We need a three-phase smart power meter for household distribution boxes. Our customers' solar batteries have to know what the house is importing and exporting, and electricians want to add the meter to an existing box while disturbing the main cables as little as possible. It reports over Wi-Fi, so it needs no display. With the box cover on, though, the installer must be able to see that it has power and a network, and to clear the network settings. Plan for 100,000 a year, and aim for 25 euros a set in parts and assembly, with everything it needs to measure.

It sits among the breakers on a standard 35 x 7.5 mm rail (EN 60715, 1 mm steel). Space is tight: a module and a half, so 27 mm wide at most, and its front has to pass the cover's 46 mm high window (DIN 43880). Keep it within 70 mm in front of the rail so the door shuts, and under 100 mm tall overall. It should go on by hand, sit without rattling, and come off with a screwdriver at no more than 30 N. People lean on these things, so 50 N pushed into the front, or down on it, must not break it or knock it off.

Electrically it's 230/400 V, anywhere from 100 to 260 V a phase, on wires up to 2.5 mm². It must measure 100 A a phase; the main conductors are up to 12 mm across their insulation. It may use 2 W itself. Some sites will power it from 5 to 36 V DC on bare wires, and nobody should be able to plug that supply in where it does harm. It lives in a dry box at -20 to 45 °C, IP20, with nothing live in reach of a 12 mm test finger.

# The design

**What the box leaves me**

The rail, the cover window and the 27 mm of width fix most of the outside. I take 26.5 mm for the width and 44 mm for the height of the nose that passes the window. Side walls of 1.6 mm leave 23.3 mm inside.

The worst case for the rail grip is someone leaning on the tip of the nose, 60 mm in front of the rail. Across the 35 mm rail, 50 N there becomes 50 x 60 / 35 = 86 N at the upper lip.

**Keeping 100 A out of the case**

The load current could run through the meter on heavy terminals. Every main cable would then have to be cut. Even 0.2 mΩ of contact resistance would also make 100² x 0.0002 = 2 W a phase, which is the whole meter's allowance.

So I use three bought split-core current transformers. Each one snaps round an uncut conductor; its 16 mm window passes 12 mm of insulation. At 100 A it sends 50 mA down a 1 m lead to a latching socket under the case. Of the mains wiring, only the thin voltage wires enter the meter.

**Thirty millimetres of terminal in a narrow case**

Three phases and neutral at 7.5 mm pitch need a block 30 mm long. It cannot lie across a 23.3 mm interior, so it runs from rear to front. That settles the layout: one main board stands parallel to the case's sides, with its component face 8.1 mm right of the middle. Wires enter from the top, and the screws face left behind 4 mm driver holes. The price is that the meter must be wired before it joins its row.

The sockets run the same way underneath, at 7.2 mm pitch. The fourth window there holds a push-in terminal for the DC supply. It takes bare wires, so the supply never carries a plug that could fit a sensor socket.

**Splitting the case down the middle**

A deep cup with a front or rear lid is the obvious case. Moulded 60 mm deep, 1° of draft would take 60 x tan 1° = 1 mm off each side of an already narrow interior. Two halves that open across the width are only about 13 mm deep and lose 0.2 mm. They also let every inner part be laid in from one side.

The halves are PC-ABS V0, because mains is inside. A lip 0.95 mm thick on the right half enters a rebate in the left.

To save screws and the time to drive them, five hooks close the case. Each bends about 0.65 mm over 7.2 mm of free length. At 1.07 mm thick that is 1.5 x 1.07 x 0.65 / 7.2² = 2% strain, which is acceptable for one closing. The barbs have 0.2 mm of room for moulding scatter, so hooks alone would let the seam move. Two hexagonal pegs therefore pass through the main board and press into round bosses, with 0.2 mm of grip across their corners.

**Gripping the rail without play**

A fixed hook hangs on the upper lip. Its slot tapers from 2.5 mm at the mouth to 0.95 mm at the root, so the 1 mm lip wedges against the floor.

Below, a sliding latch catches the lower lip. A steel spring would hold its force better, but it is one more piece to buy and fit. I mould two spring legs into an acetal latch instead. Their knobs ride on converging flanks in the case, so pulling the latch down squeezes the legs together.

- **Flank angle:** 30°. The latch returns as long as friction stays below tan 30° = 0.58. Flanks at 15° would stick above 0.27, which dry plastic can reach.
- **Closing:** a 30° ramp lets the lip push the latch down as the meter swings in. A 45° wedge under the catch then meets the lip about 0.4 mm before the latch is home, so the legs keep clamping. The catch reaches about 1.4 mm behind the lip.
- **Release:** shoulders stop the slide after 2.2 mm. Each leg is then bent 0.4 + 2.2 x tan 30° = 1.7 mm. At an estimated 7 N/mm and friction of 0.2, the pull is 2 x 7 x 1.7 x tan 41° = 21 N. Friction of 0.3 makes it 25 N.

**The face behind the cover**

The button and lamps face forward, across the direction in which the case halves open. A separate plate lets their holes be moulded straight through. It is PC V0, 1.6 mm thick, and lugs behind ribs in the nose hold it. Two clear PC light pipes carry the power and Wi-Fi lamps to its surface.

A 2.8 mm reset cap lies flush with the plate and pushes a tactile switch; the installer presses it with a pen tip. It moves 0.1 mm freely, then 0.25 mm against the switch. Switch and lamps sit on a small front board, soldered to the main board by a four-pin angled header.

**What we mould and what we buy**

At 100,000 a year, six injection-moulded designs cover all our own plastic: two case halves, latch, plate, cap and light pipe. The case halves need slides for the barbs and pockets, and the left one a lifter for its blind rear pocket. The latch comes from a two-plate mould, legs included.

Both boards are FR4, 1.6 mm thick. Terminals, sockets, header, switch and current transformers are stock parts, and the boards are drilled to suit.

**Assembly from one side**

1. Solder the parts to the boards, and join the boards with the header.
2. Load the firmware and calibrate.
3. Put the light pipes and cap into the plate from behind, and slide the plate into the right half.
4. Lay the boards over the two pegs, then lay in the latch.
5. Press on the left half until the hooks snap and the pegs grip.
6. Test, and pack with three sensors.

**Check against the brief**

- **Width 27 mm:** met, 26.5 mm.
- **Window 46 mm:** met, 44 mm nose. The shoulders behind it stand 44 mm in front of the rail, as DIN 43880 asks. At 45 mm a close-fitting cover might touch them.
- **70 mm in front of the rail:** met, 60 mm to the rim of the nose.
- **100 mm tall:** met, 86.8 mm with the latch closed and 89 mm with it pulled. The sensor plugs reach 5.7 mm below the case, which makes 88.7 mm; their leads and the mains wires need room to bend beyond that.
- **No rattle:** to be tested. The wedges take up the play, but acetal relaxes, perhaps to half the grip.
- **Release within 30 N:** 21 to 25 N by estimate, to be tested. The bar under the screwdriver slot is a weak spot. It is 1.5 mm high and 4.2 mm deep, and a rough pull of 100 N at its middle gives 100 x 10 / 8 / 1.58 = 79 MPa, more than acetal bears. The bar must grow to 2 mm high, which brings this down to 45 MPa.
- **50 N down on the nose:** to be tested. If the 2 mm web above the rail recess takes all 86 N from the hook's tip, 3.3 mm below its middle, it bends at 86 x 3.3 / (26.5 x 2² / 6) = 16 MPa.
- **50 N into the front:** to be tested. A strip of plate as wide as its 23.3 mm span sees about 30 MPa, half of what PC bears. The reset cap is flush, so that a leaning hand meets the plate. A cap 1.1 mm proud would still stand out 0.75 mm when fully pressed, and a push that landed on it would go into the switch and the front board.
- **Fitting by hand:** to be tested.
- **Lamps and reset with the cover on:** the reset cap and both light pipes are on the face of the nose, so their places are met. The lamps behind the pipes aren't in the model yet.
- **Wires up to 2.5 mm²:** met. The terminal is rated for them, and the case's 4 x 6 mm entries pass the bare conductor, about 2 mm thick.
- **DC supply in the wrong place:** not met yet. It has no plug to fit a sensor socket, but its bare wires still fit the mains terminal. The mains inputs must therefore take 36 V DC unharmed and let no dangerous current out at an unused pole, which has to be worked out with the circuit and tested before release.
- **Test finger:** met. No opening into the inside is 6 mm wide, and the terminal screws lie 8 mm down their holes.
- **Conductors of 12 mm:** met, 16 mm window.
- **100 to 260 V, 100 A both ways, 2 W, Wi-Fi and the DC input:** to be tested. The program draws the boards without their supply, metering, radio and lamp components, which have to be designed first.
- **-20 to 45 °C:** to be tested. With neighbours covering both sides, 79 cm² is left to cool it. At 10 W/m²K, 2 W gives a rise of 25 K.
- **25 euros:** not costed. The screwless case, the moulded latch spring and the stock connectors and sensors serve it, but parts and assembly must be priced at 100,000 a year before release.

The model below doesn't have the protection of the mains inputs or the thicker latch bar yet.

design.py (build123d, millimetres) builds the pieces and their assembly, and ends with product, the parts list, where each made piece names the folder of its shop programs. Its other words: bodies: what moves as one, the first standing still; joins: how the copies of a body hold; joints: a tree, each at 0 in the pose drawn; holds_by: the pair that keeps a setting, or hand, or load; stops: copies that meet at the end of a range; followers: pushed along until they touch; cables: drawn only; order: each copy with the way it comes from, and how far; show: about six seconds of the product at work; stands: false if it is held, hung or bolted down; mounted: what a wall, door or bench holds; limbs: a latch, tab or flap that bends as part of its piece; yearly: how many are made in a year; spec: the ratings, loads, sizes and flows of such a product; tools: tool points with their payload; harnesses: wires and cables with their ends, holds and runs, cut to length.

FILE: design.py
"""Three-phase Wi-Fi energy meter for a DIN rail."""
from math import cos, radians, tan

from build123d import *

# Depths count forward from the rear face, heights from the middle of the rail.

# Case
HEIGHT, WIDTH, DEPTH = 83, 26.5, 65.4
SHOULDER = 49.4  # 44 in front of the rail, for DIN 43880
NOSE_H = 44  # for the cover window of DIN 43880
CORNER_R, EDGE_R, INSIDE_R = 3, 0.3, 0.6
WALL, SIDE_WALL, RIB = 2, 1.6, 1.25
DRAFT, RIB_DRAFT, PORT_DRAFT = 1, 0.5, 2.5
PLAY, RUNNING = 0.1, 0.2
SEAM = 0.1  # each shell stops this short of the middle
LAP_T, LAP_H = 0.95, 1.5
LEFT, RIGHT = 1, -1
FLOOR = WIDTH / 2 - SIDE_WALL

# Rail foot, for EN 60715 TH 35
RAIL_H, RAIL_D = 35.4, 5.4
HOOK_REACH, HOOK_ROOT, HOOK_MOUTH = 2.3, 0.95, 2.5  # the taper wedges the 1 mm lip against the floor

# Snap hooks: one at each end of the voltage terminal, two in the nose and one over the latch
SNAP_W, SNAP_T, SNAP_L = 4, 1.3, 8.6
TOP_SNAPS_AT, NOSE_SNAP_AT, REAR_SNAP_AT = (7, 44.6), 53, -16.5
BARB, BARB_L, BARB_PLAY = 0.7, 1.6, 0.2
# At the lower corners, hexagonal pegs pass through the main board and are pressed into round bosses
CORNER_PEGS = [(10.2, -34.5), (44, -34.5)]
CORNER_PEG_D, CORNER_PEG_L, CORNER_GRIP, CORNER_HOLE, BOSS_D = 2.7, 5, 0.2, 3, 4.8

# Rail latch; its heights count from the underside of the case
LATCH_W, LATCH_T, SPINE_W, SPINE_T = 22, 4.2, 11, 2.4
TAB_H, TAB_R, TAB_GAP = 3.8, 1.8, 0.3
PRY_W, PRY_H, PRY_AT = 10, 1.8, -1.4
CATCH, CATCH_BAR, CATCH_LAND, RAMP = 2.2, 2.6, 0.6, 30
CATCH_FLAT, WEDGE = 1.2, 0.7  # a wedge meets the lower lip 0.4 before the latch is home, so the legs clamp the rail
LATCH_TRAVEL, RUNNER = 2.2, 0.3
LATCH_TOP = (HEIGHT - RAIL_H) / 2 + CATCH
LEG_GAP, LEG_OUT, LEG_TIP, LEG_ROOT = 4, 4.5, 3.4, 4
WAIST = 11.5
KNOB_R, KNOB_X, KNOB_AT = 1, 4.4, 21.4
FLANK = 30
PRELOAD = 0.4  # the legs are drawn as moulded; the flanks spring them in, with 2.7 N each, and 4.2 N on the rail
STOP_AT, STOP_H, STOP_W = 6, 2, 1.6
WEDGE_ROOM = LATCH_TOP - CATCH_BAR - LATCH_TRAVEL - RUNNING

# Front plate
PLATE_W, PLATE_H, PLATE_T, PLATE_R = 24.4, 41.5, 1.6, 2
PLATE_BACK = DEPTH - 0.3 - PLATE_T
RING_OUT, RING_IN, GROOVES, GROOVE_D = 22.6, 13, 16, 0.1
BUTTON_AT, LAMPS = (6, 14.2), [(8.9, 14.2), (8.9, -16.5)]
BUTTON_HOLE, LAMP_HOLE = 3, 1.2
CAP_D, FLANGE_D, FLANGE_T = 2.8, 3.8, 1.3  # the cap is flush, so a leaning hand meets the plate
PIPE_D, PIPE_L, PIPE_GRIP = 1.6, 2.5, 0.2
LUG_W, LUG_T, NOSE_RIB = 16, 1.1, 1.2
NOSE_IN = NOSE_H / 2 - WALL

# Boards
BOARD_T, BOARD_PLAY = 1.6, 0.25
BOARD_X = 8.1  # the main board's component face, right of the seam
BOARD_REAR, BOARD_FRONT, BOARD_H, TONGUE_H = 7.7, 47, 78.2, 36.8
EAR_REAR, EAR_FROM = 4.5, 20.3  # the board reaches back over the rail hook
PANEL_W, PANEL_H = 22, 39.2
PANEL_FACE = PLATE_BACK - 3.9
PANEL_BACK = PANEL_FACE - BOARD_T
POST_W = 3.6
POSTS = [(10, 34.9, 1), (44.4, 34.9, SHOULDER - 1), (*CORNER_PEGS[0], RAIL_D), (*CORNER_PEGS[1], SHOULDER - 1)]  # depth, height, wall

# Voltage terminal (Metz RT13704HBWC) and three sensor sockets (Micro-Fit 43045-0200)
PORT_AT = 27.2  # depth of the middle of both rows
POLES, POLE_PITCH, POLE_H = 4, 7.5, 34.6
DRIVER_HOLE = 4
ENTRY_W, ENTRY_FROM, ENTRY_TO = 4, 2.4, 8.4  # wire entries, above the board
TERMINAL_D, TERMINAL_H, TERMINAL_HOLE = 9, 14, 1.3
CAGE_W, CAGE_L, CAGE_FROM, CAGE_TO, JAW_W, JAW_H = 4.6, 5, 1.6, 9, 3, 4
SCREW_D, SCREW_L, SCREW_TIP, HEAD_D, HEAD_H, TERMINAL_PIN = 2.5, 6, 5.5, 3.6, 1.8, 1
WINDOWS, WINDOW_PITCH = 4, 7.2
WINDOW_W, WINDOW_L = 4.6, 11
SOCKET_W, SOCKET_L, SOCKET_H, SOCKET_BAY, SOCKET_RAMP = 6.7, 9.9, 7.4, 2.6, 1.4
SOCKET_AT, SOCKET_MOUTH, CONTACT_PITCH = -30.3, 8.9, 3  # first pin's height, and from there to the mouth
PEG_AT, PEG_HOLE = 4.32, 3
PIN, PIN_HOLE, TAIL = 0.64, 1, 3

# The DC supply has a push-in terminal (Phoenix PTSM 0,5/2) behind the rear window, and so no plug that fits a sensor socket
SUPPLY_W, SUPPLY_L, SUPPLY_H, SUPPLY_MOUTH = 7.2, 10, 5, 2.8
SUPPLY_PITCH, SUPPLY_ROWS, SUPPLY_HOLE, SUPPLY_TAIL = 2.5, 5, 1.2, 2.1
SUPPLY_AT = SUPPLY_MOUTH - BOARD_H / 2

# Header and tactile switch
HEADER_PINS, HEADER_PITCH, HEADER_BACK = 4, 2.54, 1.5
HEADER_AT = (PANEL_BACK - HEADER_PITCH - HEADER_BACK, -13.3)
SWITCH_W, SWITCH_L, SWITCH_BODY, SWITCH_H, SWITCH_TRAVEL = 3.2, 4.2, 1.8, 2.5, 0.25
PLUNGER_D, PLUNGER_SUNK = 2.2, 0.6
CAP_PLAY = PLATE_BACK - FLANGE_T - PANEL_FACE - SWITCH_H

CT_W, CT_L, CT_BASE, CT_WALL, CT_SEAT = 30, 31, 25, 1, 23.5
CT_H, CT_LID_W, CT_LID_L = 45, 27.6, 18
CT_WINDOW, CT_WINDOW_AT = 16, 28
CT_HINGE, KNUCKLE_R, KNUCKLE_L = (-16, 0, 27), 2, 6
LOOP_W, LOOP_T, LOOP_AT, TIE_W = 11, 1.2, 19, 15
CT_PITCH = 63
LEAD_L, LEAD_D, LEAD_BEND = 1000, 4, 17
COIL_R, COIL_PITCH, COIL_TURNS = 24.5, 4.2, 3
PLUG_W, PLUG_H, PLUG_L, PLUG_NOSE, PLUG_AT = 3.9, 6.9, 8, 6, (-20, COIL_R + COIL_PITCH)
LEAD_EXIT = (0.8 - CT_W / 2, CT_L / 3, 2.5)

ON_BASE = (Align.CENTER, Align.CENTER, Align.MIN)
MIDDLE = TAB_H + HEIGHT / 2
SIDE = Plane((0, 0, MIDDLE), x_dir=(0, -1, 0), z_dir=(-1, 0, 0)).location  # depth, height, to the left
FRONT = Plane((0, 0, MIDDLE), x_dir=(1, 0, 0), z_dir=(0, -1, 0)).location  # to the right, height, depth
BEHIND = Location((-55, 61), 34)


def row(middle, pitch, count):
    return [middle + (k - (count - 1) / 2) * pitch for k in range(count)]


POLE_DEPTHS = row(PORT_AT, POLE_PITCH, POLES)
POLE_PLACES = [(depth, POLE_H) for depth in POLE_DEPTHS]
WINDOW_DEPTHS = row(PORT_AT, WINDOW_PITCH, WINDOWS)
SUPPLY_DEPTH, *SOCKET_DEPTHS = WINDOW_DEPTHS
SUPPLY_PINS = [(x, y) for x in row(0, SUPPLY_PITCH, 2) for y in (0, SUPPLY_ROWS)]
HEADER_HEIGHTS = row(HEADER_AT[1], HEADER_PITCH, HEADER_PINS)
HEADER_X = BOARD_X - HEADER_PITCH / 2
# each snap stands on the inside of a wall, with its y pointing out
REAR_SNAP = Location((RAIL_D + WALL, REAR_SNAP_AT), 90)
TOP_SNAPS = [Location((depth, HEIGHT / 2 - WALL - PLAY)) for depth in TOP_SNAPS_AT]
NOSE_SNAPS = [Location((NOSE_SNAP_AT, NOSE_IN - PLAY), 0), Location((NOSE_SNAP_AT, PLAY - NOSE_IN), 180)]
SENSORS = [BEHIND * Pos(Y=k * CT_PITCH) for k in range(3)]
PLUGS = [sensor * Location(PLUG_AT, -90) for sensor in SENSORS]
COIL = [Pos(LEAD_EXIT) * Pos(-1, -LEAD_BEND) * Rot(Z=turn) * Pos(Y=LEAD_BEND) for turn in range(30, 180, 30)]
COIL += [Rot(Z=turn) * Pos(-COIL_R - COIL_PITCH * (turn > 0), 0, LEAD_EXIT[2] + COIL_PITCH * (COIL_TURNS - abs(turn) / 360))
         for turn in range(90 - 360 * COIL_TURNS, 360 * COIL_TURNS - 60, 30)]


def outline(*corners):
    with BuildSketch() as sketch:
        with BuildLine():
            Polyline(*corners, close=True)
        make_face()
    return sketch.sketch


def span(x0, x1, y0, y1):
    return outline((x0, y0), (x1, y0), (x1, y1), (x0, y1))


def circles(diameter, *centres):
    with BuildSketch() as sketch:
        with Locations(*centres or [(0, 0)]):
            Circle(diameter / 2)
    return sketch.sketch


def drafted(profile, start, end, angle=RIB_DRAFT):
    """A profile extruded from one level to another; it narrows on the way."""
    root = Plane((0, 0, start), z_dir=(0, 0, end - start))
    with BuildPart() as prism:
        extrude(Pos(Z=start) * profile, abs(end - start), root.z_dir)
        draft([f for f in prism.faces() if abs(f.normal_at().Z) < 0.5], root, angle)
    return prism.part


def rounded_block(side, rear, front, height, width, radius, angle=DRAFT, edge=0):
    """One side's half of a block with rounded lengthwise corners."""
    with BuildPart() as block:
        add(drafted(span(rear, front, -height / 2, height / 2), side * SEAM, side * width / 2, angle))
        outward = Axis((0, 0, 0), (0, 0, side))
        fillet(block.faces().sort_by(outward)[-1].edges().filter_by(Axis.X), radius)
        if edge:
            ends = block.faces().sort_by(Axis.X)
            fillet([e for end in (ends[0], ends[-1]) for e in end.edges().sort_by(outward)[1:]], edge)
    return block.part


def flank_x(height):
    """Half width of the cam track where the latch's knobs ride."""
    return KNOB_X + KNOB_R / cos(radians(FLANK)) - PRELOAD + (height - KNOB_AT) * tan(radians(FLANK))


def shell_hollow(side, corner=0):
    channel_wall, rail_wall = LATCH_T + RUNNING + WALL, RAIL_D + WALL
    low, high = WEDGE_ROOM - WALL - HEIGHT / 2, RAIL_H / 2 + WALL
    with BuildPart() as hollow:
        add(rounded_block(side, WALL, SHOULDER - WALL, HEIGHT - 2 * WALL, 2 * FLOOR, CORNER_R - WALL, edge=corner))
        add(rounded_block(side, SHOULDER / 2, DEPTH + WALL, 2 * NOSE_IN, 2 * FLOOR, CORNER_R - WALL))
        foot = outline((0, -HEIGHT / 2), (channel_wall, -HEIGHT / 2), (channel_wall, low), (rail_wall, low), (rail_wall, high), (0, high))
        add(drafted(foot, 0, side * FLOOR, -RIB_DRAFT), mode=Mode.SUBTRACT)
    return hollow.part


def shell_form(side):
    """The solid outside: body, nose, and the rail recess under the fixed hook."""
    rail = RAIL_H / 2
    with BuildPart() as form:
        add(rounded_block(side, 0, SHOULDER, HEIGHT, WIDTH, CORNER_R, edge=EDGE_R))
        add(rounded_block(side, SHOULDER / 2, DEPTH, NOSE_H, WIDTH, CORNER_R, edge=EDGE_R))
        recess = outline((-1, -rail), (RAIL_D, -rail), (RAIL_D, rail), (RAIL_D - HOOK_ROOT, rail),
                         (RAIL_D - HOOK_MOUTH, rail - HOOK_REACH), (-1, rail - HOOK_REACH))
        add(drafted(recess, 0, side * WIDTH / 2, -RIB_DRAFT), mode=Mode.SUBTRACT)
    return form.part


def plate_seat(side, front=DEPTH + 1):
    return rounded_block(side, PLATE_BACK - PLAY, front, PLATE_H + 2 * RUNNING, PLATE_W + 2 * PLAY, PLATE_R + PLAY, RIB_DRAFT)


def shell_ports(side):
    """The socket windows below and the wire entries above."""
    ports = []
    for depths, width, low, high, up in ((WINDOW_DEPTHS, WINDOW_W, 0, WINDOW_L, -1), (POLE_DEPTHS, ENTRY_W, ENTRY_FROM, ENTRY_TO, 1)):
        window = span(-width / 2, width / 2, up * (HEIGHT / 2 - 2 * WALL), up * (HEIGHT / 2 + 1))
        window = drafted(window, (high if side == LEFT else low) - BOARD_X, -side * LAP_H, -PORT_DRAFT)
        ports += [Pos(depth, 0) * window for depth in depths]
    return ports


def latch_way(side):
    """The latch's channel with its stop and room for the wedge, and the cam track that opens it to the rear."""
    base, wall = -HEIGHT / 2, side * (LATCH_W / 2 + RUNNING)
    guide, bump, crest, top = SPINE_W / 2 + RUNNING, LEG_OUT, KNOB_AT - LATCH_TRAVEL - 0.6, KNOB_AT + KNOB_R
    track = [(-1, 0), (-1, guide), (WAIST, guide), (WAIST + 1.3, bump), (WAIST + 2.2, bump), (WAIST + 2.8, guide),
             (crest, flank_x(crest)), (top, flank_x(top)), (LATCH_TOP, guide), (LATCH_TOP, 0)]
    with BuildPart() as way:
        add(drafted(span(SPINE_T - RUNNER - RUNNING, LATCH_T + RUNNING, base - 1, base + LATCH_TOP), 0, wall))
        add(drafted(span(LATCH_T, RAIL_D - RUNNING, base + WEDGE_ROOM, base + LATCH_TOP), 0, wall))
        with BuildSketch(Plane.XY.offset(wall)):
            add(span(0, RAIL_D, base + STOP_AT, base + STOP_AT + STOP_H))
        extrude(amount=STOP_W, dir=(0, 0, -side), mode=Mode.SUBTRACT)
        with BuildSketch(Plane.YZ.offset(-1)):
            add(outline(*[(base + h, side * x) for h, x in track]))
        extrude(amount=SPINE_T + 1, dir=(1, 0, 0))
    return way.part


def half_shell(side):
    """What both shells have in common."""
    floor = side * FLOOR
    mouth = Pos(Z=-side * SEAM) * shell_hollow(side).faces().sort_by(Axis((0, 0, 0), (0, 0, side)))[0]
    with BuildPart() as shell:
        add(shell_form(side))
        add(shell_hollow(side, INSIDE_R), mode=Mode.SUBTRACT)
        # lap joint: a lip on the right shell, a rebate in the left
        with BuildSketch(Plane.XY.offset(-SEAM)):
            add(mouth)
            offset(amount=LAP_T + (PLAY if side == LEFT else 0), kind=Kind.INTERSECTION)
            add(span(PLATE_BACK - PLAY, 2 * DEPTH, -NOSE_H, NOSE_H), mode=Mode.SUBTRACT)
            if side == RIGHT:
                add(mouth, mode=Mode.SUBTRACT)
        extrude(amount=LAP_H, dir=(0, 0, 1), mode=Mode.SUBTRACT if side == LEFT else Mode.ADD)
        # ribs in the nose: slots for the plate's lugs and the front board
        ribs = [(PLATE_BACK - PLAY, LAP_H), (PANEL_FACE + BOARD_PLAY + RIB, LUG_W / 2 + 2 * RUNNING), (PANEL_BACK, LAP_H)]
        add([drafted(span(front - RIB, front, up * (NOSE_IN - NOSE_RIB), up * (NOSE_IN + 0.5)), floor, side * end)
             for front, end in ribs for up in (1, -1)])
        add([plate_seat(side), latch_way(side), *shell_ports(side)], mode=Mode.SUBTRACT)
        # cross-shaped posts, tied to the walls, hold the main board between them
        seat = -BOARD_X + BOARD_PLAY if side == LEFT else -BOARD_X - BOARD_T
        cross = drafted(span(-RIB / 2, RIB / 2, -POST_W / 2, POST_W / 2) + span(-POST_W / 2, POST_W / 2, -RIB / 2, RIB / 2), floor, seat)
        add([Pos(depth, h) * cross for depth, h, _ in POSTS])
        add([drafted(span(depth, wall, h - RIB / 2, h + RIB / 2), floor, 2 * LAP_H if side == LEFT else seat) for depth, h, wall in POSTS])
    return shell.part


def make_right_shell():
    reach = BARB - PLAY
    with BuildPart() as hook:
        add(drafted(span(-SNAP_W / 2, SNAP_W / 2, -SNAP_T, LAP_T / 2), -FLOOR, LAP_H - SEAM))
        add(drafted(span(-SNAP_W / 2, SNAP_W / 2, -SNAP_T, 0), -FLOOR, SNAP_L + BARB_L))
        with BuildSketch(Plane.YZ):
            with Locations((0, SNAP_L)):
                add(outline((-BARB, 0), (reach, 0), (reach, 0.5), (-0.3, BARB_L), (-BARB, BARB_L)))
        extrude(amount=SNAP_W / 2 - 0.3, both=True)
    with BuildSketch() as hexagon:
        RegularPolygon(CORNER_PEG_D / 2, 6)
    with BuildPart() as peg:
        add(drafted(hexagon.sketch, -FLOOR, CORNER_PEG_L - BOARD_X))
        chamfer(peg.faces().sort_by(Axis.Z)[-1].edges(), 0.4)
    with BuildPart() as shell:
        add(half_shell(RIGHT))
        with Locations(REAR_SNAP, *TOP_SNAPS, *NOSE_SNAPS):
            add(hook.part)
        with Locations(*CORNER_PEGS):
            add(peg.part)
    return shell.part


def snap_pocket(start, end):
    """Where a barb catches in the top or rear wall; start and end count outward from the hook."""
    section = span(-SNAP_W / 2, SNAP_W / 2, SNAP_L - BARB_PLAY, SNAP_L + BARB_L + RUNNING)
    return Plane.XZ * drafted(section, -start, -end, -RIB_DRAFT)


def snap_groove(up, front=PLATE_BACK):
    """Where a barb catches in the nose; it runs out behind the front plate."""
    section = span(up * (NOSE_IN - 2 * WALL), up * (NOSE_IN - PLAY + BARB), SNAP_L - BARB_PLAY, SNAP_L + BARB_L + RUNNING)
    return Plane.YZ * drafted(section, NOSE_SNAP_AT - SNAP_W / 2, front, -RIB_DRAFT)


def make_left_shell():
    with BuildPart() as shell:
        add(half_shell(LEFT))
        add([REAR_SNAP * snap_pocket(BARB, -BARB), snap_groove(1), snap_groove(-1)], mode=Mode.SUBTRACT)
        add([place * snap_pocket(-BARB, 2 * WALL) for place in TOP_SNAPS], mode=Mode.SUBTRACT)
        # each boss's bore has the taper of its peg
        for peg in CORNER_PEGS:
            add(drafted(circles(BOSS_D, peg), FLOOR, BOARD_PLAY - BOARD_X))
            add(drafted(circles(CORNER_PEG_D - CORNER_GRIP, peg), -FLOOR, FLOOR), mode=Mode.SUBTRACT)
        # sleeves lead the screwdriver to the terminal screws
        sleeve_end = TERMINAL_H - BOARD_X + 0.4
        for screw in POLE_PLACES:
            add(drafted(circles(DRIVER_HOLE + 2, screw), FLOOR, sleeve_end))
            add(drafted(circles(DRIVER_HOLE, screw), WIDTH / 2, sleeve_end, -RIB_DRAFT), mode=Mode.SUBTRACT)
    return shell.part


def latch_ramp():
    """The lead-in on which the rail's lip pushes the latch down."""
    run = LATCH_T - CATCH_LAND
    with BuildPart() as ramp:
        with BuildSketch(Plane.YZ):
            add(outline((LATCH_TOP - run * tan(radians(RAMP)), 0), (LATCH_TOP + 1, 0), (LATCH_TOP, run)))
        extrude(amount=LATCH_W, both=True)
    return ramp.part


def make_rail_latch():
    bar, spine, root, tip = LATCH_TOP - CATCH_BAR, SPINE_W / 2, LEG_ROOT - SPINE_T, KNOB_AT + KNOB_R
    with BuildSketch() as tab:
        add(span(-LATCH_W / 2, LATCH_W / 2, -TAB_H, -TAB_GAP))
        fillet(tab.vertices().group_by(Axis.Y)[0], TAB_R)
        with Locations((0, PRY_AT)):
            SlotOverall(PRY_W, PRY_H, mode=Mode.SUBTRACT)
    # two spring legs that end in knobs
    with BuildSketch() as legs:
        add(outline((0, root), (spine, root), (spine, LEG_ROOT - 1), (LEG_OUT, LEG_ROOT + LEG_GAP),
                    (LEG_TIP, KNOB_AT - 2 * KNOB_R), (KNOB_X, KNOB_AT - KNOB_R), (KNOB_X, tip), (0, tip)))
        add(circles(2 * KNOB_R, (KNOB_X, KNOB_AT)))
        mirror(about=Plane.YZ)
        with Locations((0, tip)):
            SlotOverall(2 * (tip - LEG_ROOT), LEG_GAP, rotation=90, mode=Mode.SUBTRACT)
    # the frame round them runs in the channel; the stops lie in its notches
    with BuildSketch() as frame:
        add(span(0, LATCH_W / 2, -TAB_GAP, LATCH_TOP))
        add([span(0, spine + 1, LEG_ROOT - 1, bar), span(0, spine - WALL, 2 * TAB_GAP, root),
             span(LATCH_W / 2 - STOP_W, LATCH_W, STOP_AT, STOP_AT + STOP_H + LATCH_TRAVEL)], mode=Mode.SUBTRACT)
        mirror(about=Plane.YZ)
    with BuildPart() as latch:
        add(drafted(tab.sketch + frame.sketch + legs.sketch, SPINE_T, LATCH_T))
        add(drafted(tab.sketch + span(-spine, spine, -TAB_GAP, root) + legs.sketch, SPINE_T, 0))
        add(drafted(outline((0.7 - spine, bar), (spine - 0.7, bar), (spine, LATCH_TOP), (-spine, LATCH_TOP)), SPINE_T, 0))
        # a runner along each edge, and between them the wedge under the catch
        inside, toe = LATCH_W / 2 - STOP_W, LATCH_TOP - CATCH_FLAT
        runners = tab.sketch + frame.sketch - span(-inside, inside, -HEIGHT, HEIGHT)
        add([drafted(runner, SPINE_T, SPINE_T - RUNNER) for runner in runners.faces()])
        with BuildSketch(Plane.YZ):
            add(outline((bar + PLAY, LATCH_T), (toe, LATCH_T), (toe - WEDGE, LATCH_T + WEDGE), (bar + RUNNING, LATCH_T + WEDGE)))
        extrude(amount=inside, both=True)
        add(latch_ramp(), mode=Mode.SUBTRACT)
    return latch.part


def make_front_plate():
    pitch = (RING_OUT - RING_IN) / 2 / GROOVES
    web, toe, behind = NOSE_IN - NOSE_RIB - PLAY, NOSE_IN - 0.3, -RIB - RUNNING
    with BuildPart() as plate:
        with BuildSketch():
            RectangleRounded(PLATE_W, PLATE_H, PLATE_R)
        extrude(amount=PLATE_T, taper=DRAFT)
        chamfer(plate.faces().sort_by(Axis.Z)[-1].edges(), 0.15)
        # lugs reach behind the first ribs of the nose
        with BuildSketch(Plane.YZ):
            Polygon((web, 0), (web - LUG_T, 0), (web - LUG_T, behind - LUG_T), (toe, behind - LUG_T), (toe, behind), (web, behind), align=None)
            mirror(about=Plane.YZ)
        extrude(amount=LUG_W / 2, both=True)
        with BuildSketch(Plane.XZ):
            with Locations(*[(r, PLATE_T) for r in row((RING_OUT + RING_IN) / 4, pitch, GROOVES)]):
                Polygon((-0.4 * pitch, 0), (0, -GROOVE_D), (0.4 * pitch, 0), align=None)
        revolve(axis=Axis.Z, mode=Mode.SUBTRACT)
        with Locations(BUTTON_AT):
            Hole(BUTTON_HOLE / 2)
        with Locations(*LAMPS):
            Hole(LAMP_HOLE / 2)
    return plate.part


def make_reset_cap():
    with BuildPart() as cap:
        with BuildSketch():
            Circle(CAP_D / 2)
        extrude(amount=PLATE_T, taper=RIB_DRAFT)
        fillet(cap.edges().sort_by(Axis.Z)[-1], 0.2)
        add(drafted(circles(FLANGE_D), 0, -FLANGE_T, DRAFT))
        chamfer(cap.faces().sort_by(Axis.Z)[0].edges(), 0.7)  # lead-in for the switch, which slides in behind it
    return cap.part


def make_light_pipe():
    with BuildPart() as pipe:
        Cylinder((LAMP_HOLE - PLAY) / 2, PLATE_T, align=ON_BASE)
        fillet(pipe.edges().sort_by(Axis.Z)[-1], 0.3)
        # the shank slips into its hole; four crush ribs with a lead-in grip it there
        with BuildSketch() as ribs:
            RegularPolygon((LAMP_HOLE + PIPE_GRIP) / 2, 4, rotation=45)
        extrude(amount=PLATE_T / 2)
        extrude(Pos(Z=PLATE_T / 2) * ribs.sketch, PLATE_T / 4, taper=20)
        with BuildSketch(-Plane.XY):
            Circle(PIPE_D / 2)
        extrude(amount=PIPE_L, taper=DRAFT)
    return pipe.part


def make_main_board():
    with BuildPart() as board:
        with BuildSketch() as shape:
            add(span(BOARD_REAR, BOARD_FRONT, -BOARD_H / 2, BOARD_H / 2))
            add(span(BOARD_FRONT, PANEL_BACK - RUNNING, -TONGUE_H / 2, TONGUE_H / 2))
            add(span(EAR_REAR, BOARD_REAR, EAR_FROM, BOARD_H / 2))
            with Locations(REAR_SNAP, *TOP_SNAPS):
                Rectangle(SNAP_W + 1.2, 2 * SNAP_T + 0.6, mode=Mode.SUBTRACT)
            fillet(shape.vertices(), 0.6)
        extrude(amount=BOARD_T)
        with Locations(*POLE_PLACES):
            Hole(TERMINAL_HOLE / 2)
        with Locations(*[(depth, SOCKET_AT) for depth in SOCKET_DEPTHS]):
            with Locations((0, 0), (0, CONTACT_PITCH)):
                Hole(PIN_HOLE / 2)
            with Locations((0, -PEG_AT)):
                Hole(PEG_HOLE / 2)
        with Locations(*CORNER_PEGS):
            Hole(CORNER_HOLE / 2)
        with Locations((SUPPLY_DEPTH, SUPPLY_AT)), Locations(*SUPPLY_PINS):
            Hole(SUPPLY_HOLE / 2)
        with Locations(*[(HEADER_AT[0], h) for h in HEADER_HEIGHTS]):
            Hole(PIN_HOLE / 2)
    return board.part


def make_front_board():
    with BuildPart() as board:
        with BuildSketch():
            RectangleRounded(PANEL_W, PANEL_H, 1)
        extrude(amount=BOARD_T)
        with Locations(*[(HEADER_X, h) for h in HEADER_HEIGHTS]):
            Hole(PIN_HOLE / 2)
    return board.part


def make_header_pins():
    with BuildPart() as pins:
        with GridLocations(1, HEADER_PITCH, 1, HEADER_PINS):
            with Locations((0, 0, -TAIL)):
                Box(PIN, PIN, TAIL + HEADER_PITCH / 2, align=ON_BASE)
            with Locations((-PIN / 2, 0, HEADER_PITCH / 2)):
                Box(PIN / 2 + HEADER_BACK + HEADER_PITCH + TAIL, PIN, PIN, align=(Align.MIN, Align.CENTER, Align.CENTER))
    return pins.part


def make_header_bar():
    with BuildPart() as bar:
        with Locations((HEADER_BACK + HEADER_PITCH / 2, 0)):
            Box(HEADER_PITCH, HEADER_PINS * HEADER_PITCH, HEADER_PITCH, align=ON_BASE)
        add(make_header_pins(), mode=Mode.SUBTRACT)
    return bar.part


def make_switch_body():
    with BuildPart() as body:
        Box(SWITCH_W, SWITCH_L, SWITCH_BODY, align=ON_BASE)
        with GridLocations(2.15, SWITCH_L, 2, 2):
            Box(0.55, 0.5, 0.6, align=ON_BASE)
        with Locations((0, 0, SWITCH_BODY)):
            Hole((PLUNGER_D + PLAY) / 2, PLUNGER_SUNK + SWITCH_TRAVEL)
    return body.part


def make_switch_button():
    with BuildPart() as button:
        with Locations((0, 0, SWITCH_BODY - PLUNGER_SUNK)):
            Cylinder(PLUNGER_D / 2, SWITCH_H - SWITCH_BODY + PLUNGER_SUNK, align=ON_BASE)
    return button.part


def make_terminal_housing():
    face = TERMINAL_D / 2
    with BuildPart() as housing:
        with BuildSketch(Plane.YZ):
            Polygon((face, 0), (face, CAGE_TO + 1), (face - 1, TERMINAL_H), (1 - face, TERMINAL_H), (-face, CAGE_TO), (-face, 0), align=None)
        extrude(amount=POLES * POLE_PITCH / 2, both=True)
        with GridLocations(POLE_PITCH, 1, POLES, 1):
            with Locations((0, 0, CAGE_FROM)):
                Box(CAGE_W, CAGE_L, CAGE_TO - CAGE_FROM, align=ON_BASE, mode=Mode.SUBTRACT)
            with Locations((0, face, ENTRY_FROM)):
                Box(ENTRY_W, CAGE_L, ENTRY_TO - ENTRY_FROM, align=ON_BASE, mode=Mode.SUBTRACT)
            with Locations((0, 0, TERMINAL_H)):
                CounterBoreHole((TERMINAL_PIN + PLAY) / 2, HEAD_D / 2 + PLAY, TERMINAL_H - CAGE_TO)
    return housing.part


def make_terminal_clamps():
    with BuildPart() as clamps:
        with GridLocations(POLE_PITCH, 1, POLES, 1):
            with Locations((0, 0, CAGE_FROM)):
                Box(CAGE_W, CAGE_L, CAGE_TO - CAGE_FROM, align=ON_BASE)
            with Locations((0, 0, CAGE_TO - JAW_H)):
                Box(JAW_W, CAGE_L, JAW_H, mode=Mode.SUBTRACT)
            with Locations((0, 0, CAGE_TO)):
                Hole(SCREW_D / 2, JAW_H)
            with Locations((0, 0, -TAIL)):
                Cylinder(TERMINAL_PIN / 2, TAIL + CAGE_FROM, align=ON_BASE)
    return clamps.part


def make_terminal_screws():
    with BuildPart() as screws:
        with GridLocations(POLE_PITCH, 1, POLES, 1):
            with Locations((0, 0, SCREW_TIP)):
                Cylinder(SCREW_D / 2, SCREW_L, align=ON_BASE)
            with Locations((0, 0, SCREW_TIP + SCREW_L)):
                Cylinder(HEAD_D / 2, HEAD_H, align=ON_BASE)
            with Locations((0, 0, SCREW_TIP + SCREW_L + HEAD_H)):
                Box(CAGE_W, 0.6, HEAD_H, mode=Mode.SUBTRACT)
    return screws.part


def make_socket_contacts():
    with BuildPart() as contacts:
        for k, level in enumerate(row(SOCKET_H / 2, CONTACT_PITCH, 2)):
            with Locations((0, k * CONTACT_PITCH, -TAIL)):
                Box(PIN, PIN, TAIL + level, align=ON_BASE)
            with Locations((0, k * CONTACT_PITCH + PIN / 2, level)):
                Box(PIN, k * CONTACT_PITCH + SOCKET_MOUTH - 1.5, PIN, align=(Align.CENTER, Align.MAX, Align.CENTER))
    return contacts.part


def make_socket_housing():
    with BuildPart() as housing:
        with Locations((0, SOCKET_L / 2 - SOCKET_MOUTH)):
            Box(SOCKET_W, SOCKET_L, SOCKET_H, align=ON_BASE)
        with BuildSketch(Plane.XZ.offset(SOCKET_MOUTH)):
            with Locations((0, SOCKET_H / 2)), GridLocations(1, CONTACT_PITCH, 1, 2):
                Rectangle(SOCKET_BAY, SOCKET_BAY)
        extrude(amount=-6.5, mode=Mode.SUBTRACT)
        with BuildSketch(Plane.YZ):  # ramp for the plug's catch
            with Locations((-SOCKET_MOUTH, SOCKET_H)):
                Polygon((0.5, 0), (2.3, 0), (2.3, SOCKET_RAMP), align=None)
        extrude(amount=0.7, both=True)
        with Locations((0, -PEG_AT, -TAIL)):
            Cylinder(PEG_HOLE / 2 - 0.05, TAIL, align=ON_BASE)
        add(make_socket_contacts(), mode=Mode.SUBTRACT)
    return housing.part


def make_supply_contacts():
    with BuildPart() as contacts:
        with Locations((0, 0, -SUPPLY_TAIL)), Locations(*SUPPLY_PINS):
            Box(PIN, PIN, SUPPLY_TAIL + 1, align=ON_BASE)
        with Locations((0, SUPPLY_ROWS / 2, 0.5)), GridLocations(SUPPLY_PITCH, 1, 2, 1):
            Box(2 * PIN, SUPPLY_ROWS + PIN, 0.5, align=ON_BASE)
    return contacts.part


def make_supply_housing():
    with BuildPart() as housing:
        with Locations((0, SUPPLY_L / 2 - SUPPLY_MOUTH)):
            Box(SUPPLY_W, SUPPLY_L, SUPPLY_H, align=ON_BASE)
        # for each pole a wire entry, and over it a hole for the pin that frees the wire
        with BuildSketch(Plane.XZ.offset(SUPPLY_MOUTH)):
            with GridLocations(SUPPLY_PITCH, 1, 2, 1):
                add([span(-0.9, 0.9, 1, 2.8), circles(1.2, (0, SUPPLY_H - 1.1))])
        extrude(amount=-SUPPLY_MOUTH - SUPPLY_ROWS, mode=Mode.SUBTRACT)
        add(make_supply_contacts(), mode=Mode.SUBTRACT)
    return housing.part


def make_sensor_lid():
    with BuildPart() as lid:
        with Locations((0, 0, CT_SEAT)):
            Box(CT_LID_W, CT_LID_L, CT_H - CT_SEAT, align=ON_BASE)
        fillet(lid.edges().filter_by_position(Axis.Z, CT_BASE, CT_H), 1)
        with Locations((0, 0, CT_H)):
            Hole(1.2, 0.2)
            with GridLocations(CT_WINDOW, CT_LID_L - 4, 2, 2):
                Box(3, 2, 4, mode=Mode.SUBTRACT)
        # a knuckle on one side, and on the other a loop that catches on the base
        with BuildSketch(Plane.XZ):
            with Locations((CT_HINGE[0] + 1, CT_HINGE[2] + RUNNING)):
                SlotCenterToCenter(2, 2 * KNUCKLE_R)
        extrude(amount=KNUCKLE_L / 2, both=True)
        with BuildSketch(Plane.YZ.offset(CT_LID_W / 2)):
            with Locations((0, CT_BASE - 1)):
                SlotOverall(CT_LID_L, LOOP_W, rotation=90)
            add(span(-2, 2, LOOP_AT, CT_H), mode=Mode.SUBTRACT)
        extrude(amount=CT_WALL + LOOP_T + 2 * RUNNING)
        with Locations((CT_W / 2 - CT_WALL / 2, 0, RUNNING)):
            Box(CT_WALL + 2 * RUNNING, LOOP_W, CT_BASE, align=ON_BASE, mode=Mode.SUBTRACT)
        with Locations(Plane.XZ * Pos(0, CT_WINDOW_AT)):
            Hole(CT_WINDOW / 2)
    return lid.part


def make_sensor_base():
    with BuildPart() as base:
        with BuildSketch(Plane.XY.offset(CT_BASE)):
            RectangleRounded(CT_W, CT_L, CORNER_R)
        extrude(amount=-CT_BASE, taper=2 * DRAFT)
        with BuildSketch(Plane.XY.offset(CT_SEAT)):
            RectangleRounded(CT_W - 2 * CT_WALL, CT_L - 2 * CT_WALL, CORNER_R - CT_WALL)
        extrude(amount=CT_BASE, mode=Mode.SUBTRACT)
        with Locations(Plane.XZ * Pos(0, CT_WINDOW_AT)):
            Hole(CT_WINDOW / 2)
        with BuildSketch(*[Plane.XZ.offset(y) for y in row(0, KNUCKLE_L + KNUCKLE_R, 2)]):
            add([circles(2 * KNUCKLE_R, CT_HINGE[::2]), outline(CT_HINGE[::2], (-CT_LID_W / 2 - 0.4, CT_HINGE[2]), (-CT_LID_W / 2 - 0.4, LOOP_AT))])
        extrude(amount=KNUCKLE_R / 2, both=True)
        with BuildSketch(Plane.XZ):  # barb for the lid's loop
            add(outline((CT_W / 2 - CT_WALL / 2, LOOP_AT), (CT_W / 2 + LOOP_T, LOOP_AT), (CT_W / 2 - CT_WALL / 2, CT_BASE)))
        extrude(amount=2 - RUNNING, both=True)
        with BuildSketch(Plane.XY.offset(CT_WINDOW_AT - CT_WINDOW / 2)):  # bridge for a cable tie
            add(span(-TIE_W / 2, TIE_W / 2, CT_WALL - CT_L / 2, -CT_L / 2 - 4))
            add(span(2 - TIE_W / 2, TIE_W / 2 - 2, 0, -CT_L / 2 - 2), mode=Mode.SUBTRACT)
        extrude(amount=2, dir=(0, 0, -1))
    return base.part


def make_sensor_plug():
    with BuildPart() as plug:
        Box(PLUG_W, PLUG_L, PLUG_H, align=(Align.CENTER, Align.MAX, Align.MIN))
        with BuildSketch(Plane.XZ.offset(PLUG_L)):
            with Locations((0, PLUG_H / 2)), GridLocations(1, CONTACT_PITCH, 1, 2):
                Rectangle(SOCKET_BAY - PLAY, SOCKET_BAY - PLAY)
                Rectangle(PIN, PIN, mode=Mode.SUBTRACT)
        extrude(amount=PLUG_NOSE)
        with BuildSketch(Plane.YZ):  # rocking catch
            with Locations((-PLUG_L, PLUG_H)):
                add(outline((1, 0), (2, 0), (2, 1.8), (7, 1.8), (7, 2.8), (-3.8, 2.8), (-3.8, 1.8), (-2.5, 0.5), (-2.5, 1.8), (1, 1.8)))
        extrude(amount=SOCKET_BAY / 2, both=True)
    return plug.part

if __name__ == "__main__":
    on_board, on_plate = SIDE * Pos(Z=-BOARD_X), FRONT * Pos(Z=PLATE_BACK)
    at_terminal, at_header = on_board * Pos(PORT_AT, POLE_H), on_board * Pos(*HEADER_AT)
    at_sockets = [on_board * Pos(depth, SOCKET_AT) for depth in SOCKET_DEPTHS]
    at_supply, at_switch = on_board * Pos(SUPPLY_DEPTH, SUPPLY_AT), FRONT * Pos(*BUTTON_AT, PANEL_FACE)
    pipe, socket, contacts = make_light_pipe(), make_socket_housing(), make_socket_contacts()
    sensor, lid, plug = make_sensor_base(), make_sensor_lid(), make_sensor_plug()
    assembly = Compound(children=[
        SIDE * make_right_shell(),  # Right shell-1
        SIDE * make_left_shell(),  # Left shell-1
        FRONT * Pos(Y=-HEIGHT / 2) * make_rail_latch(),  # Rail latch-1
        on_plate * make_front_plate(),  # Front plate-1
        on_plate * Pos(*BUTTON_AT) * make_reset_cap(),  # Reset cap-1
        *[on_plate * Pos(*lamp) * pipe for lamp in LAMPS],  # Light pipe
        on_board * Pos(Z=-BOARD_T) * make_main_board(),  # Main board-1
        FRONT * Pos(Z=PANEL_BACK) * make_front_board(),  # Front board-1
        at_header * make_header_bar(),  # Header bar-1
        at_header * make_header_pins(),  # Header pins-1
        at_switch * make_switch_body(),  # Switch body-1
        at_switch * make_switch_button(),  # Switch button-1
        at_terminal * make_terminal_housing(),  # Terminal housing-1
        at_terminal * make_terminal_clamps(),  # Terminal clamps-1
        at_terminal * make_terminal_screws(),  # Terminal screws-1
        *[place * socket for place in at_sockets],  # Socket housing
        *[place * contacts for place in at_sockets],  # Socket contacts
        at_supply * make_supply_housing(),  # Supply housing-1
        at_supply * make_supply_contacts(),  # Supply contacts-1
        *[place * sensor for place in SENSORS],  # Sensor base
        *[place * lid for place in SENSORS],  # Sensor lid
        *[place * plug for place in PLUGS],  # Sensor plug
    ])

HEADER = "pin header 1x4, 2.54 mm pitch, angled, 3 mm posts"
SWITCH = "tactile switch 4.2 x 3.2 x 2.5, surface mount, 1.6 N"
TERMINAL = "terminal block, 4 poles, pcb 7.5 mm, 2.5 mm2, 450 V, 10 A"
SOCKET = "latching board socket, 2 poles, 3.0 mm pitch, angled, 250 V, 5 A"
SUPPLY = "push-in terminal block, 2 poles, pcb 2.5 mm, 0.5 mm2, 160 V, 6 A"
SENSOR = "split-core current transformer 100 A : 50 mA, 16 mm window, with clamp diode and sheathed lead"
PLUG = "latching crimp plug, 2 poles, 3.0 mm pitch"
SCREW_THREADS = [{"d": SCREW_D, "pitch": 0.45, "from": [x, 0, CAGE_TO - 2], "to": [x, 0, CAGE_TO]} for x in row(0, POLE_PITCH, POLES)]
LEGS = [("right leg", "Right shell-1", 1), ("left leg", "Left shell-1", -1)]
PHASES = (1, 2, 3)
ALONG, ACROSS = BEHIND.y_axis.direction, BEHIND.x_axis.direction
FROM_LEFT = {"from": [-1, 0, 0], "travel": 35}

product = {
    "name": "DIN rail three-phase smart meter",
    "yearly": 100000,
    "pieces": {
        "Right shell": {"folder": "right_shell", "material": "PC-ABS V0", "finish": "#38393c plastic"},
        "Left shell": {"folder": "left_shell", "material": "PC-ABS V0", "finish": "#38393c plastic"},
        "Rail latch": {"folder": "rail_latch", "material": "acetal (POM)", "finish": "#303134 plastic"},
        "Front plate": {"folder": "front_plate", "material": "PC V0", "finish": "#303134 plastic"},
        "Reset cap": {"folder": "reset_cap", "material": "PC-ABS V0", "finish": "#38393c plastic"},
        "Light pipe": {"folder": "light_pipe", "material": "PC", "finish": "clear"},
        "Main board": {"folder": "main_board", "material": "FR4", "finish": "green plastic"},
        "Front board": {"folder": "front_board", "material": "FR4", "finish": "green plastic"},
        "Header bar": {"bought": HEADER, "material": "pa6", "finish": "black plastic", "grams": 0.08},
        "Header pins": {"bought": HEADER, "material": "brass, gold flash", "finish": "gold", "grams": 0.16},
        "Switch body": {"bought": SWITCH, "material": "pa6", "finish": "black plastic", "grams": 0.06},
        "Switch button": {"bought": SWITCH, "material": "pa6", "finish": "grey plastic", "grams": 0.01},
        "Terminal housing": {"bought": TERMINAL, "material": "pa66", "finish": "green plastic", "grams": 2.6},
        "Terminal clamps": {"bought": TERMINAL, "material": "brass, tinned", "finish": "tin", "grams": 3.4,
                            "threads": [{"male": False, **t} for t in SCREW_THREADS]},
        "Terminal screws": {"bought": TERMINAL, "material": "zinc steel", "finish": "zinc steel", "grams": 1.4,
                            "threads": [{"male": True, **t} for t in SCREW_THREADS]},
        "Socket housing": {"bought": SOCKET, "material": "pa66", "finish": "black plastic", "grams": 0.5},
        "Socket contacts": {"bought": SOCKET, "material": "brass, tinned", "finish": "tin", "grams": 0.1},
        "Supply housing": {"bought": SUPPLY, "material": "pa66", "finish": "black plastic", "grams": 0.4},
        "Supply contacts": {"bought": SUPPLY, "material": "brass, tinned", "finish": "tin", "grams": 0.1},
        "Sensor base": {"bought": SENSOR, "material": "pa66", "finish": "black plastic", "grams": 48},
        "Sensor lid": {"bought": SENSOR, "material": "pa66", "finish": "black plastic", "grams": 20},
        "Sensor plug": {"bought": PLUG, "material": "pa66", "finish": "black plastic", "grams": 0.4},
    },
    "bodies": {"case": ["Right shell-1"], "latch": ["Rail latch-1"], "cap": ["Reset cap-1"], "plunger": ["Switch button-1"],
               **{f"jaw {n}": [f"Sensor lid-{n}"] for n in PHASES}},
    "joins": [
        ["Left shell-1", "Right shell-1", "snap"],  # five hooks; closing them presses the two pegs home
        ["Light pipe-1", "Front plate-1", "press"],
        ["Light pipe-2", "Front plate-1", "press"],
        ["Header pins-1", "Main board-1", "solder"],
        ["Header pins-1", "Front board-1", "solder"],
        ["Switch body-1", "Front board-1", "solder"],
        ["Terminal clamps-1", "Main board-1", "solder"],
        *[[f"Socket contacts-{n}", "Main board-1", "solder"] for n in PHASES],
        ["Supply contacts-1", "Main board-1", "solder"],
    ],
    "joints": [
        {"name": "latch", "type": "slide", "on": "case", "moves": "latch", "at": [0, -SPINE_T, TAB_H], "axis": [0, 0, -1],
         "range": [0, LATCH_TRAVEL], "holds_by": ["right leg", "Right shell-1"]},  # and the left leg on the left shell
        # the switch's dome returns the cap
        {"name": "reset", "type": "slide", "on": "case", "moves": "cap", "at": [BUTTON_AT[0], -PLATE_BACK, MIDDLE + BUTTON_AT[1]],
         "axis": [0, 1, 0], "range": [0, CAP_PLAY + SWITCH_TRAVEL]},
        {"name": "switch", "type": "slide", "on": "case", "moves": "plunger", "at": [BUTTON_AT[0], -PANEL_FACE - SWITCH_H, MIDDLE + BUTTON_AT[1]],
         "axis": [0, 1, 0], "range": [0, SWITCH_TRAVEL]},
        # a finger springs the lid's loop off its barb before it opens
        *[{"name": f"clamp {n}", "type": "hinge", "on": "case", "moves": f"jaw {n}", "at": [*(place * Pos(CT_HINGE)).position],
           "axis": [*-ALONG], "range": [0, 120]} for n, place in zip(PHASES, SENSORS)],
    ],
    "limbs": [{"name": name, "of": "Rail latch-1",
               "box": [[min(0, s * (SPINE_W / 2 + 0.5)), LEG_ROOT + LEG_GAP / 2, -1], [max(0, s * (SPINE_W / 2 + 0.5)), KNOB_AT + KNOB_R + 0.5, LATCH_T + 1]],
               "at": [s * (LEG_OUT + LEG_GAP / 2) / 2, -SPINE_T / 2, TAB_H + LEG_ROOT], "axis": [0, -s, 0], "range": [0, 5.5]} for name, _, s in LEGS],
    "followers": [
        {"joint": "switch", "between": ["Switch button-1", "Reset cap-1"], "toward": -1},
        *[{"joint": name, "between": [name, shell], "toward": -1} for name, shell, _ in LEGS],
    ],
    "stops": [
        {"joint": "latch", "at": 0, "between": ["Rail latch-1", "Right shell-1"]},
        {"joint": "latch", "at": LATCH_TRAVEL, "between": ["Rail latch-1", "Right shell-1"]},
        {"joint": "reset", "at": 0, "between": ["Reset cap-1", "Front plate-1"]},
        {"joint": "switch", "at": SWITCH_TRAVEL, "between": ["Switch button-1", "Switch body-1"]},
    ],
    "order": [
        {"put": ["Right shell-1"]},
        {"group": "front", "steps": [
            {"put": ["Front plate-1"]},
            {"put": ["Light pipe-1", "Light pipe-2"], "from": [0, 1, 0], "travel": 10},
            {"put": ["Reset cap-1"], "from": [0, 1, 0], "travel": 10}]},
        {"put": ["@front"], **FROM_LEFT},
        {"group": "boards", "steps": [
            {"put": ["Main board-1"]},
            {"put": ["Terminal housing-1", "Terminal clamps-1", "Terminal screws-1"], **FROM_LEFT},
            *[{"put": [f"Socket housing-{n}", f"Socket contacts-{n}"], **FROM_LEFT} for n in PHASES],
            {"put": ["Supply housing-1", "Supply contacts-1"], **FROM_LEFT},
            {"put": ["Header bar-1", "Header pins-1"], **FROM_LEFT},
            {"group": "panel", "steps": [
                {"put": ["Front board-1"]},
                {"put": ["Switch body-1", "Switch button-1"], "from": [0, -1, 0], "travel": 10}]},
            {"put": ["@panel"], "from": [0, -1, 0], "travel": 10}]},
        {"put": ["@boards"], **FROM_LEFT},
        {"put": ["Rail latch-1"], **FROM_LEFT},
        {"put": ["Left shell-1"], **FROM_LEFT},
        *[{"put": put, "from": [0, 0, 1], "travel": 50} for n in PHASES for put in ([f"Sensor base-{n}", f"Sensor lid-{n}"], [f"Sensor plug-{n}"])],
    ],
    # the installer wires the mains to J1 before the meter goes on its rail, and plugs these into J2, J3 and J4
    "harnesses": [{
        "name": f"Sensor lead {n}",
        "ends": {"coil": {"on": f"Sensor base-{n}", "by": "lead", "at": [*(sensor * Pos(LEAD_EXIT)).position], "out": [*-ACROSS], "row": [0, 0, 1]},
                 "plug": {"on": f"Sensor plug-{n}", "drawn": f"Sensor plug-{n}", "by": "Micro-Fit 2x1",
                          "at": [*(plug * Pos(Z=PLUG_H / 2)).position], "out": [*ACROSS], "row": [0, 0, 1], "keyed": f"label L{n}"}},
        "runs": [{"via": ["coil", LEAD_L, *[[*(sensor * point).position] for point in COIL], "plug"], "dressed": True}],
        "cables": [{"kind": "2x0.2 sheathed 600 V cable", "d": LEAD_D, "from": "coil", "to": "plug",
                    "cores": [[f"CT{n}P", "1", "1", "white", 0.05], [f"CT{n}N", "2", "2", "black", 0.05]]}],
    } for n, sensor, plug in zip(PHASES, SENSORS, PLUGS)],
    "show": [
        {"move": {"latch": LATCH_TRAVEL}, "seconds": 1.2},
        {"move": {"latch": 0}, "seconds": 0.6},
        {"move": {f"clamp {n}": 70 for n in PHASES}, "seconds": 0.8},
        {"move": {f"clamp {n}": 0 for n in PHASES}, "seconds": 0.6},
        {"move": {"reset": CAP_PLAY + SWITCH_TRAVEL}, "seconds": 0.8},
        {"move": {"reset": 0}, "seconds": 0.6},
        {"light": True, "seconds": 2},
    ],
    "stands": False,
    "mounted": ["Right shell-1", "Left shell-1"],
    "spec": {
        "size": [WIDTH, DEPTH, HEIGHT + TAB_H],  # the meter without its loose sensors
        "loads": [{"on": "Front plate-1", "newtons": 50, "way": [0, 1, 0]}, {"joint": "latch", "newtons": 100},
                  {"on": "Right shell-1", "newtons": 50, "way": [0, 0, -1], "at": [WIDTH / 4, WALL - DEPTH, MIDDLE + NOSE_H / 2]}],
        "work": [{"drive": "reset", "by": "finger", "out": "switch", "travel": SWITCH_TRAVEL, "newtons": 1.6}],  # through a pen tip
        "volts": 230, "hz": 50, "watts": 2, "ip": 20, "ambient": 45, "celsius": [-20, 45],
        "mates": [["Right shell-1", "DIN foot", [WIDTH / 4, -RAIL_D, MIDDLE], [0, -1, 0]]],
        "swap": {"pull": [0, -1, 0], "grip": "Right shell-1", "release": "latch", "live": False, "tools": True},
    },
}
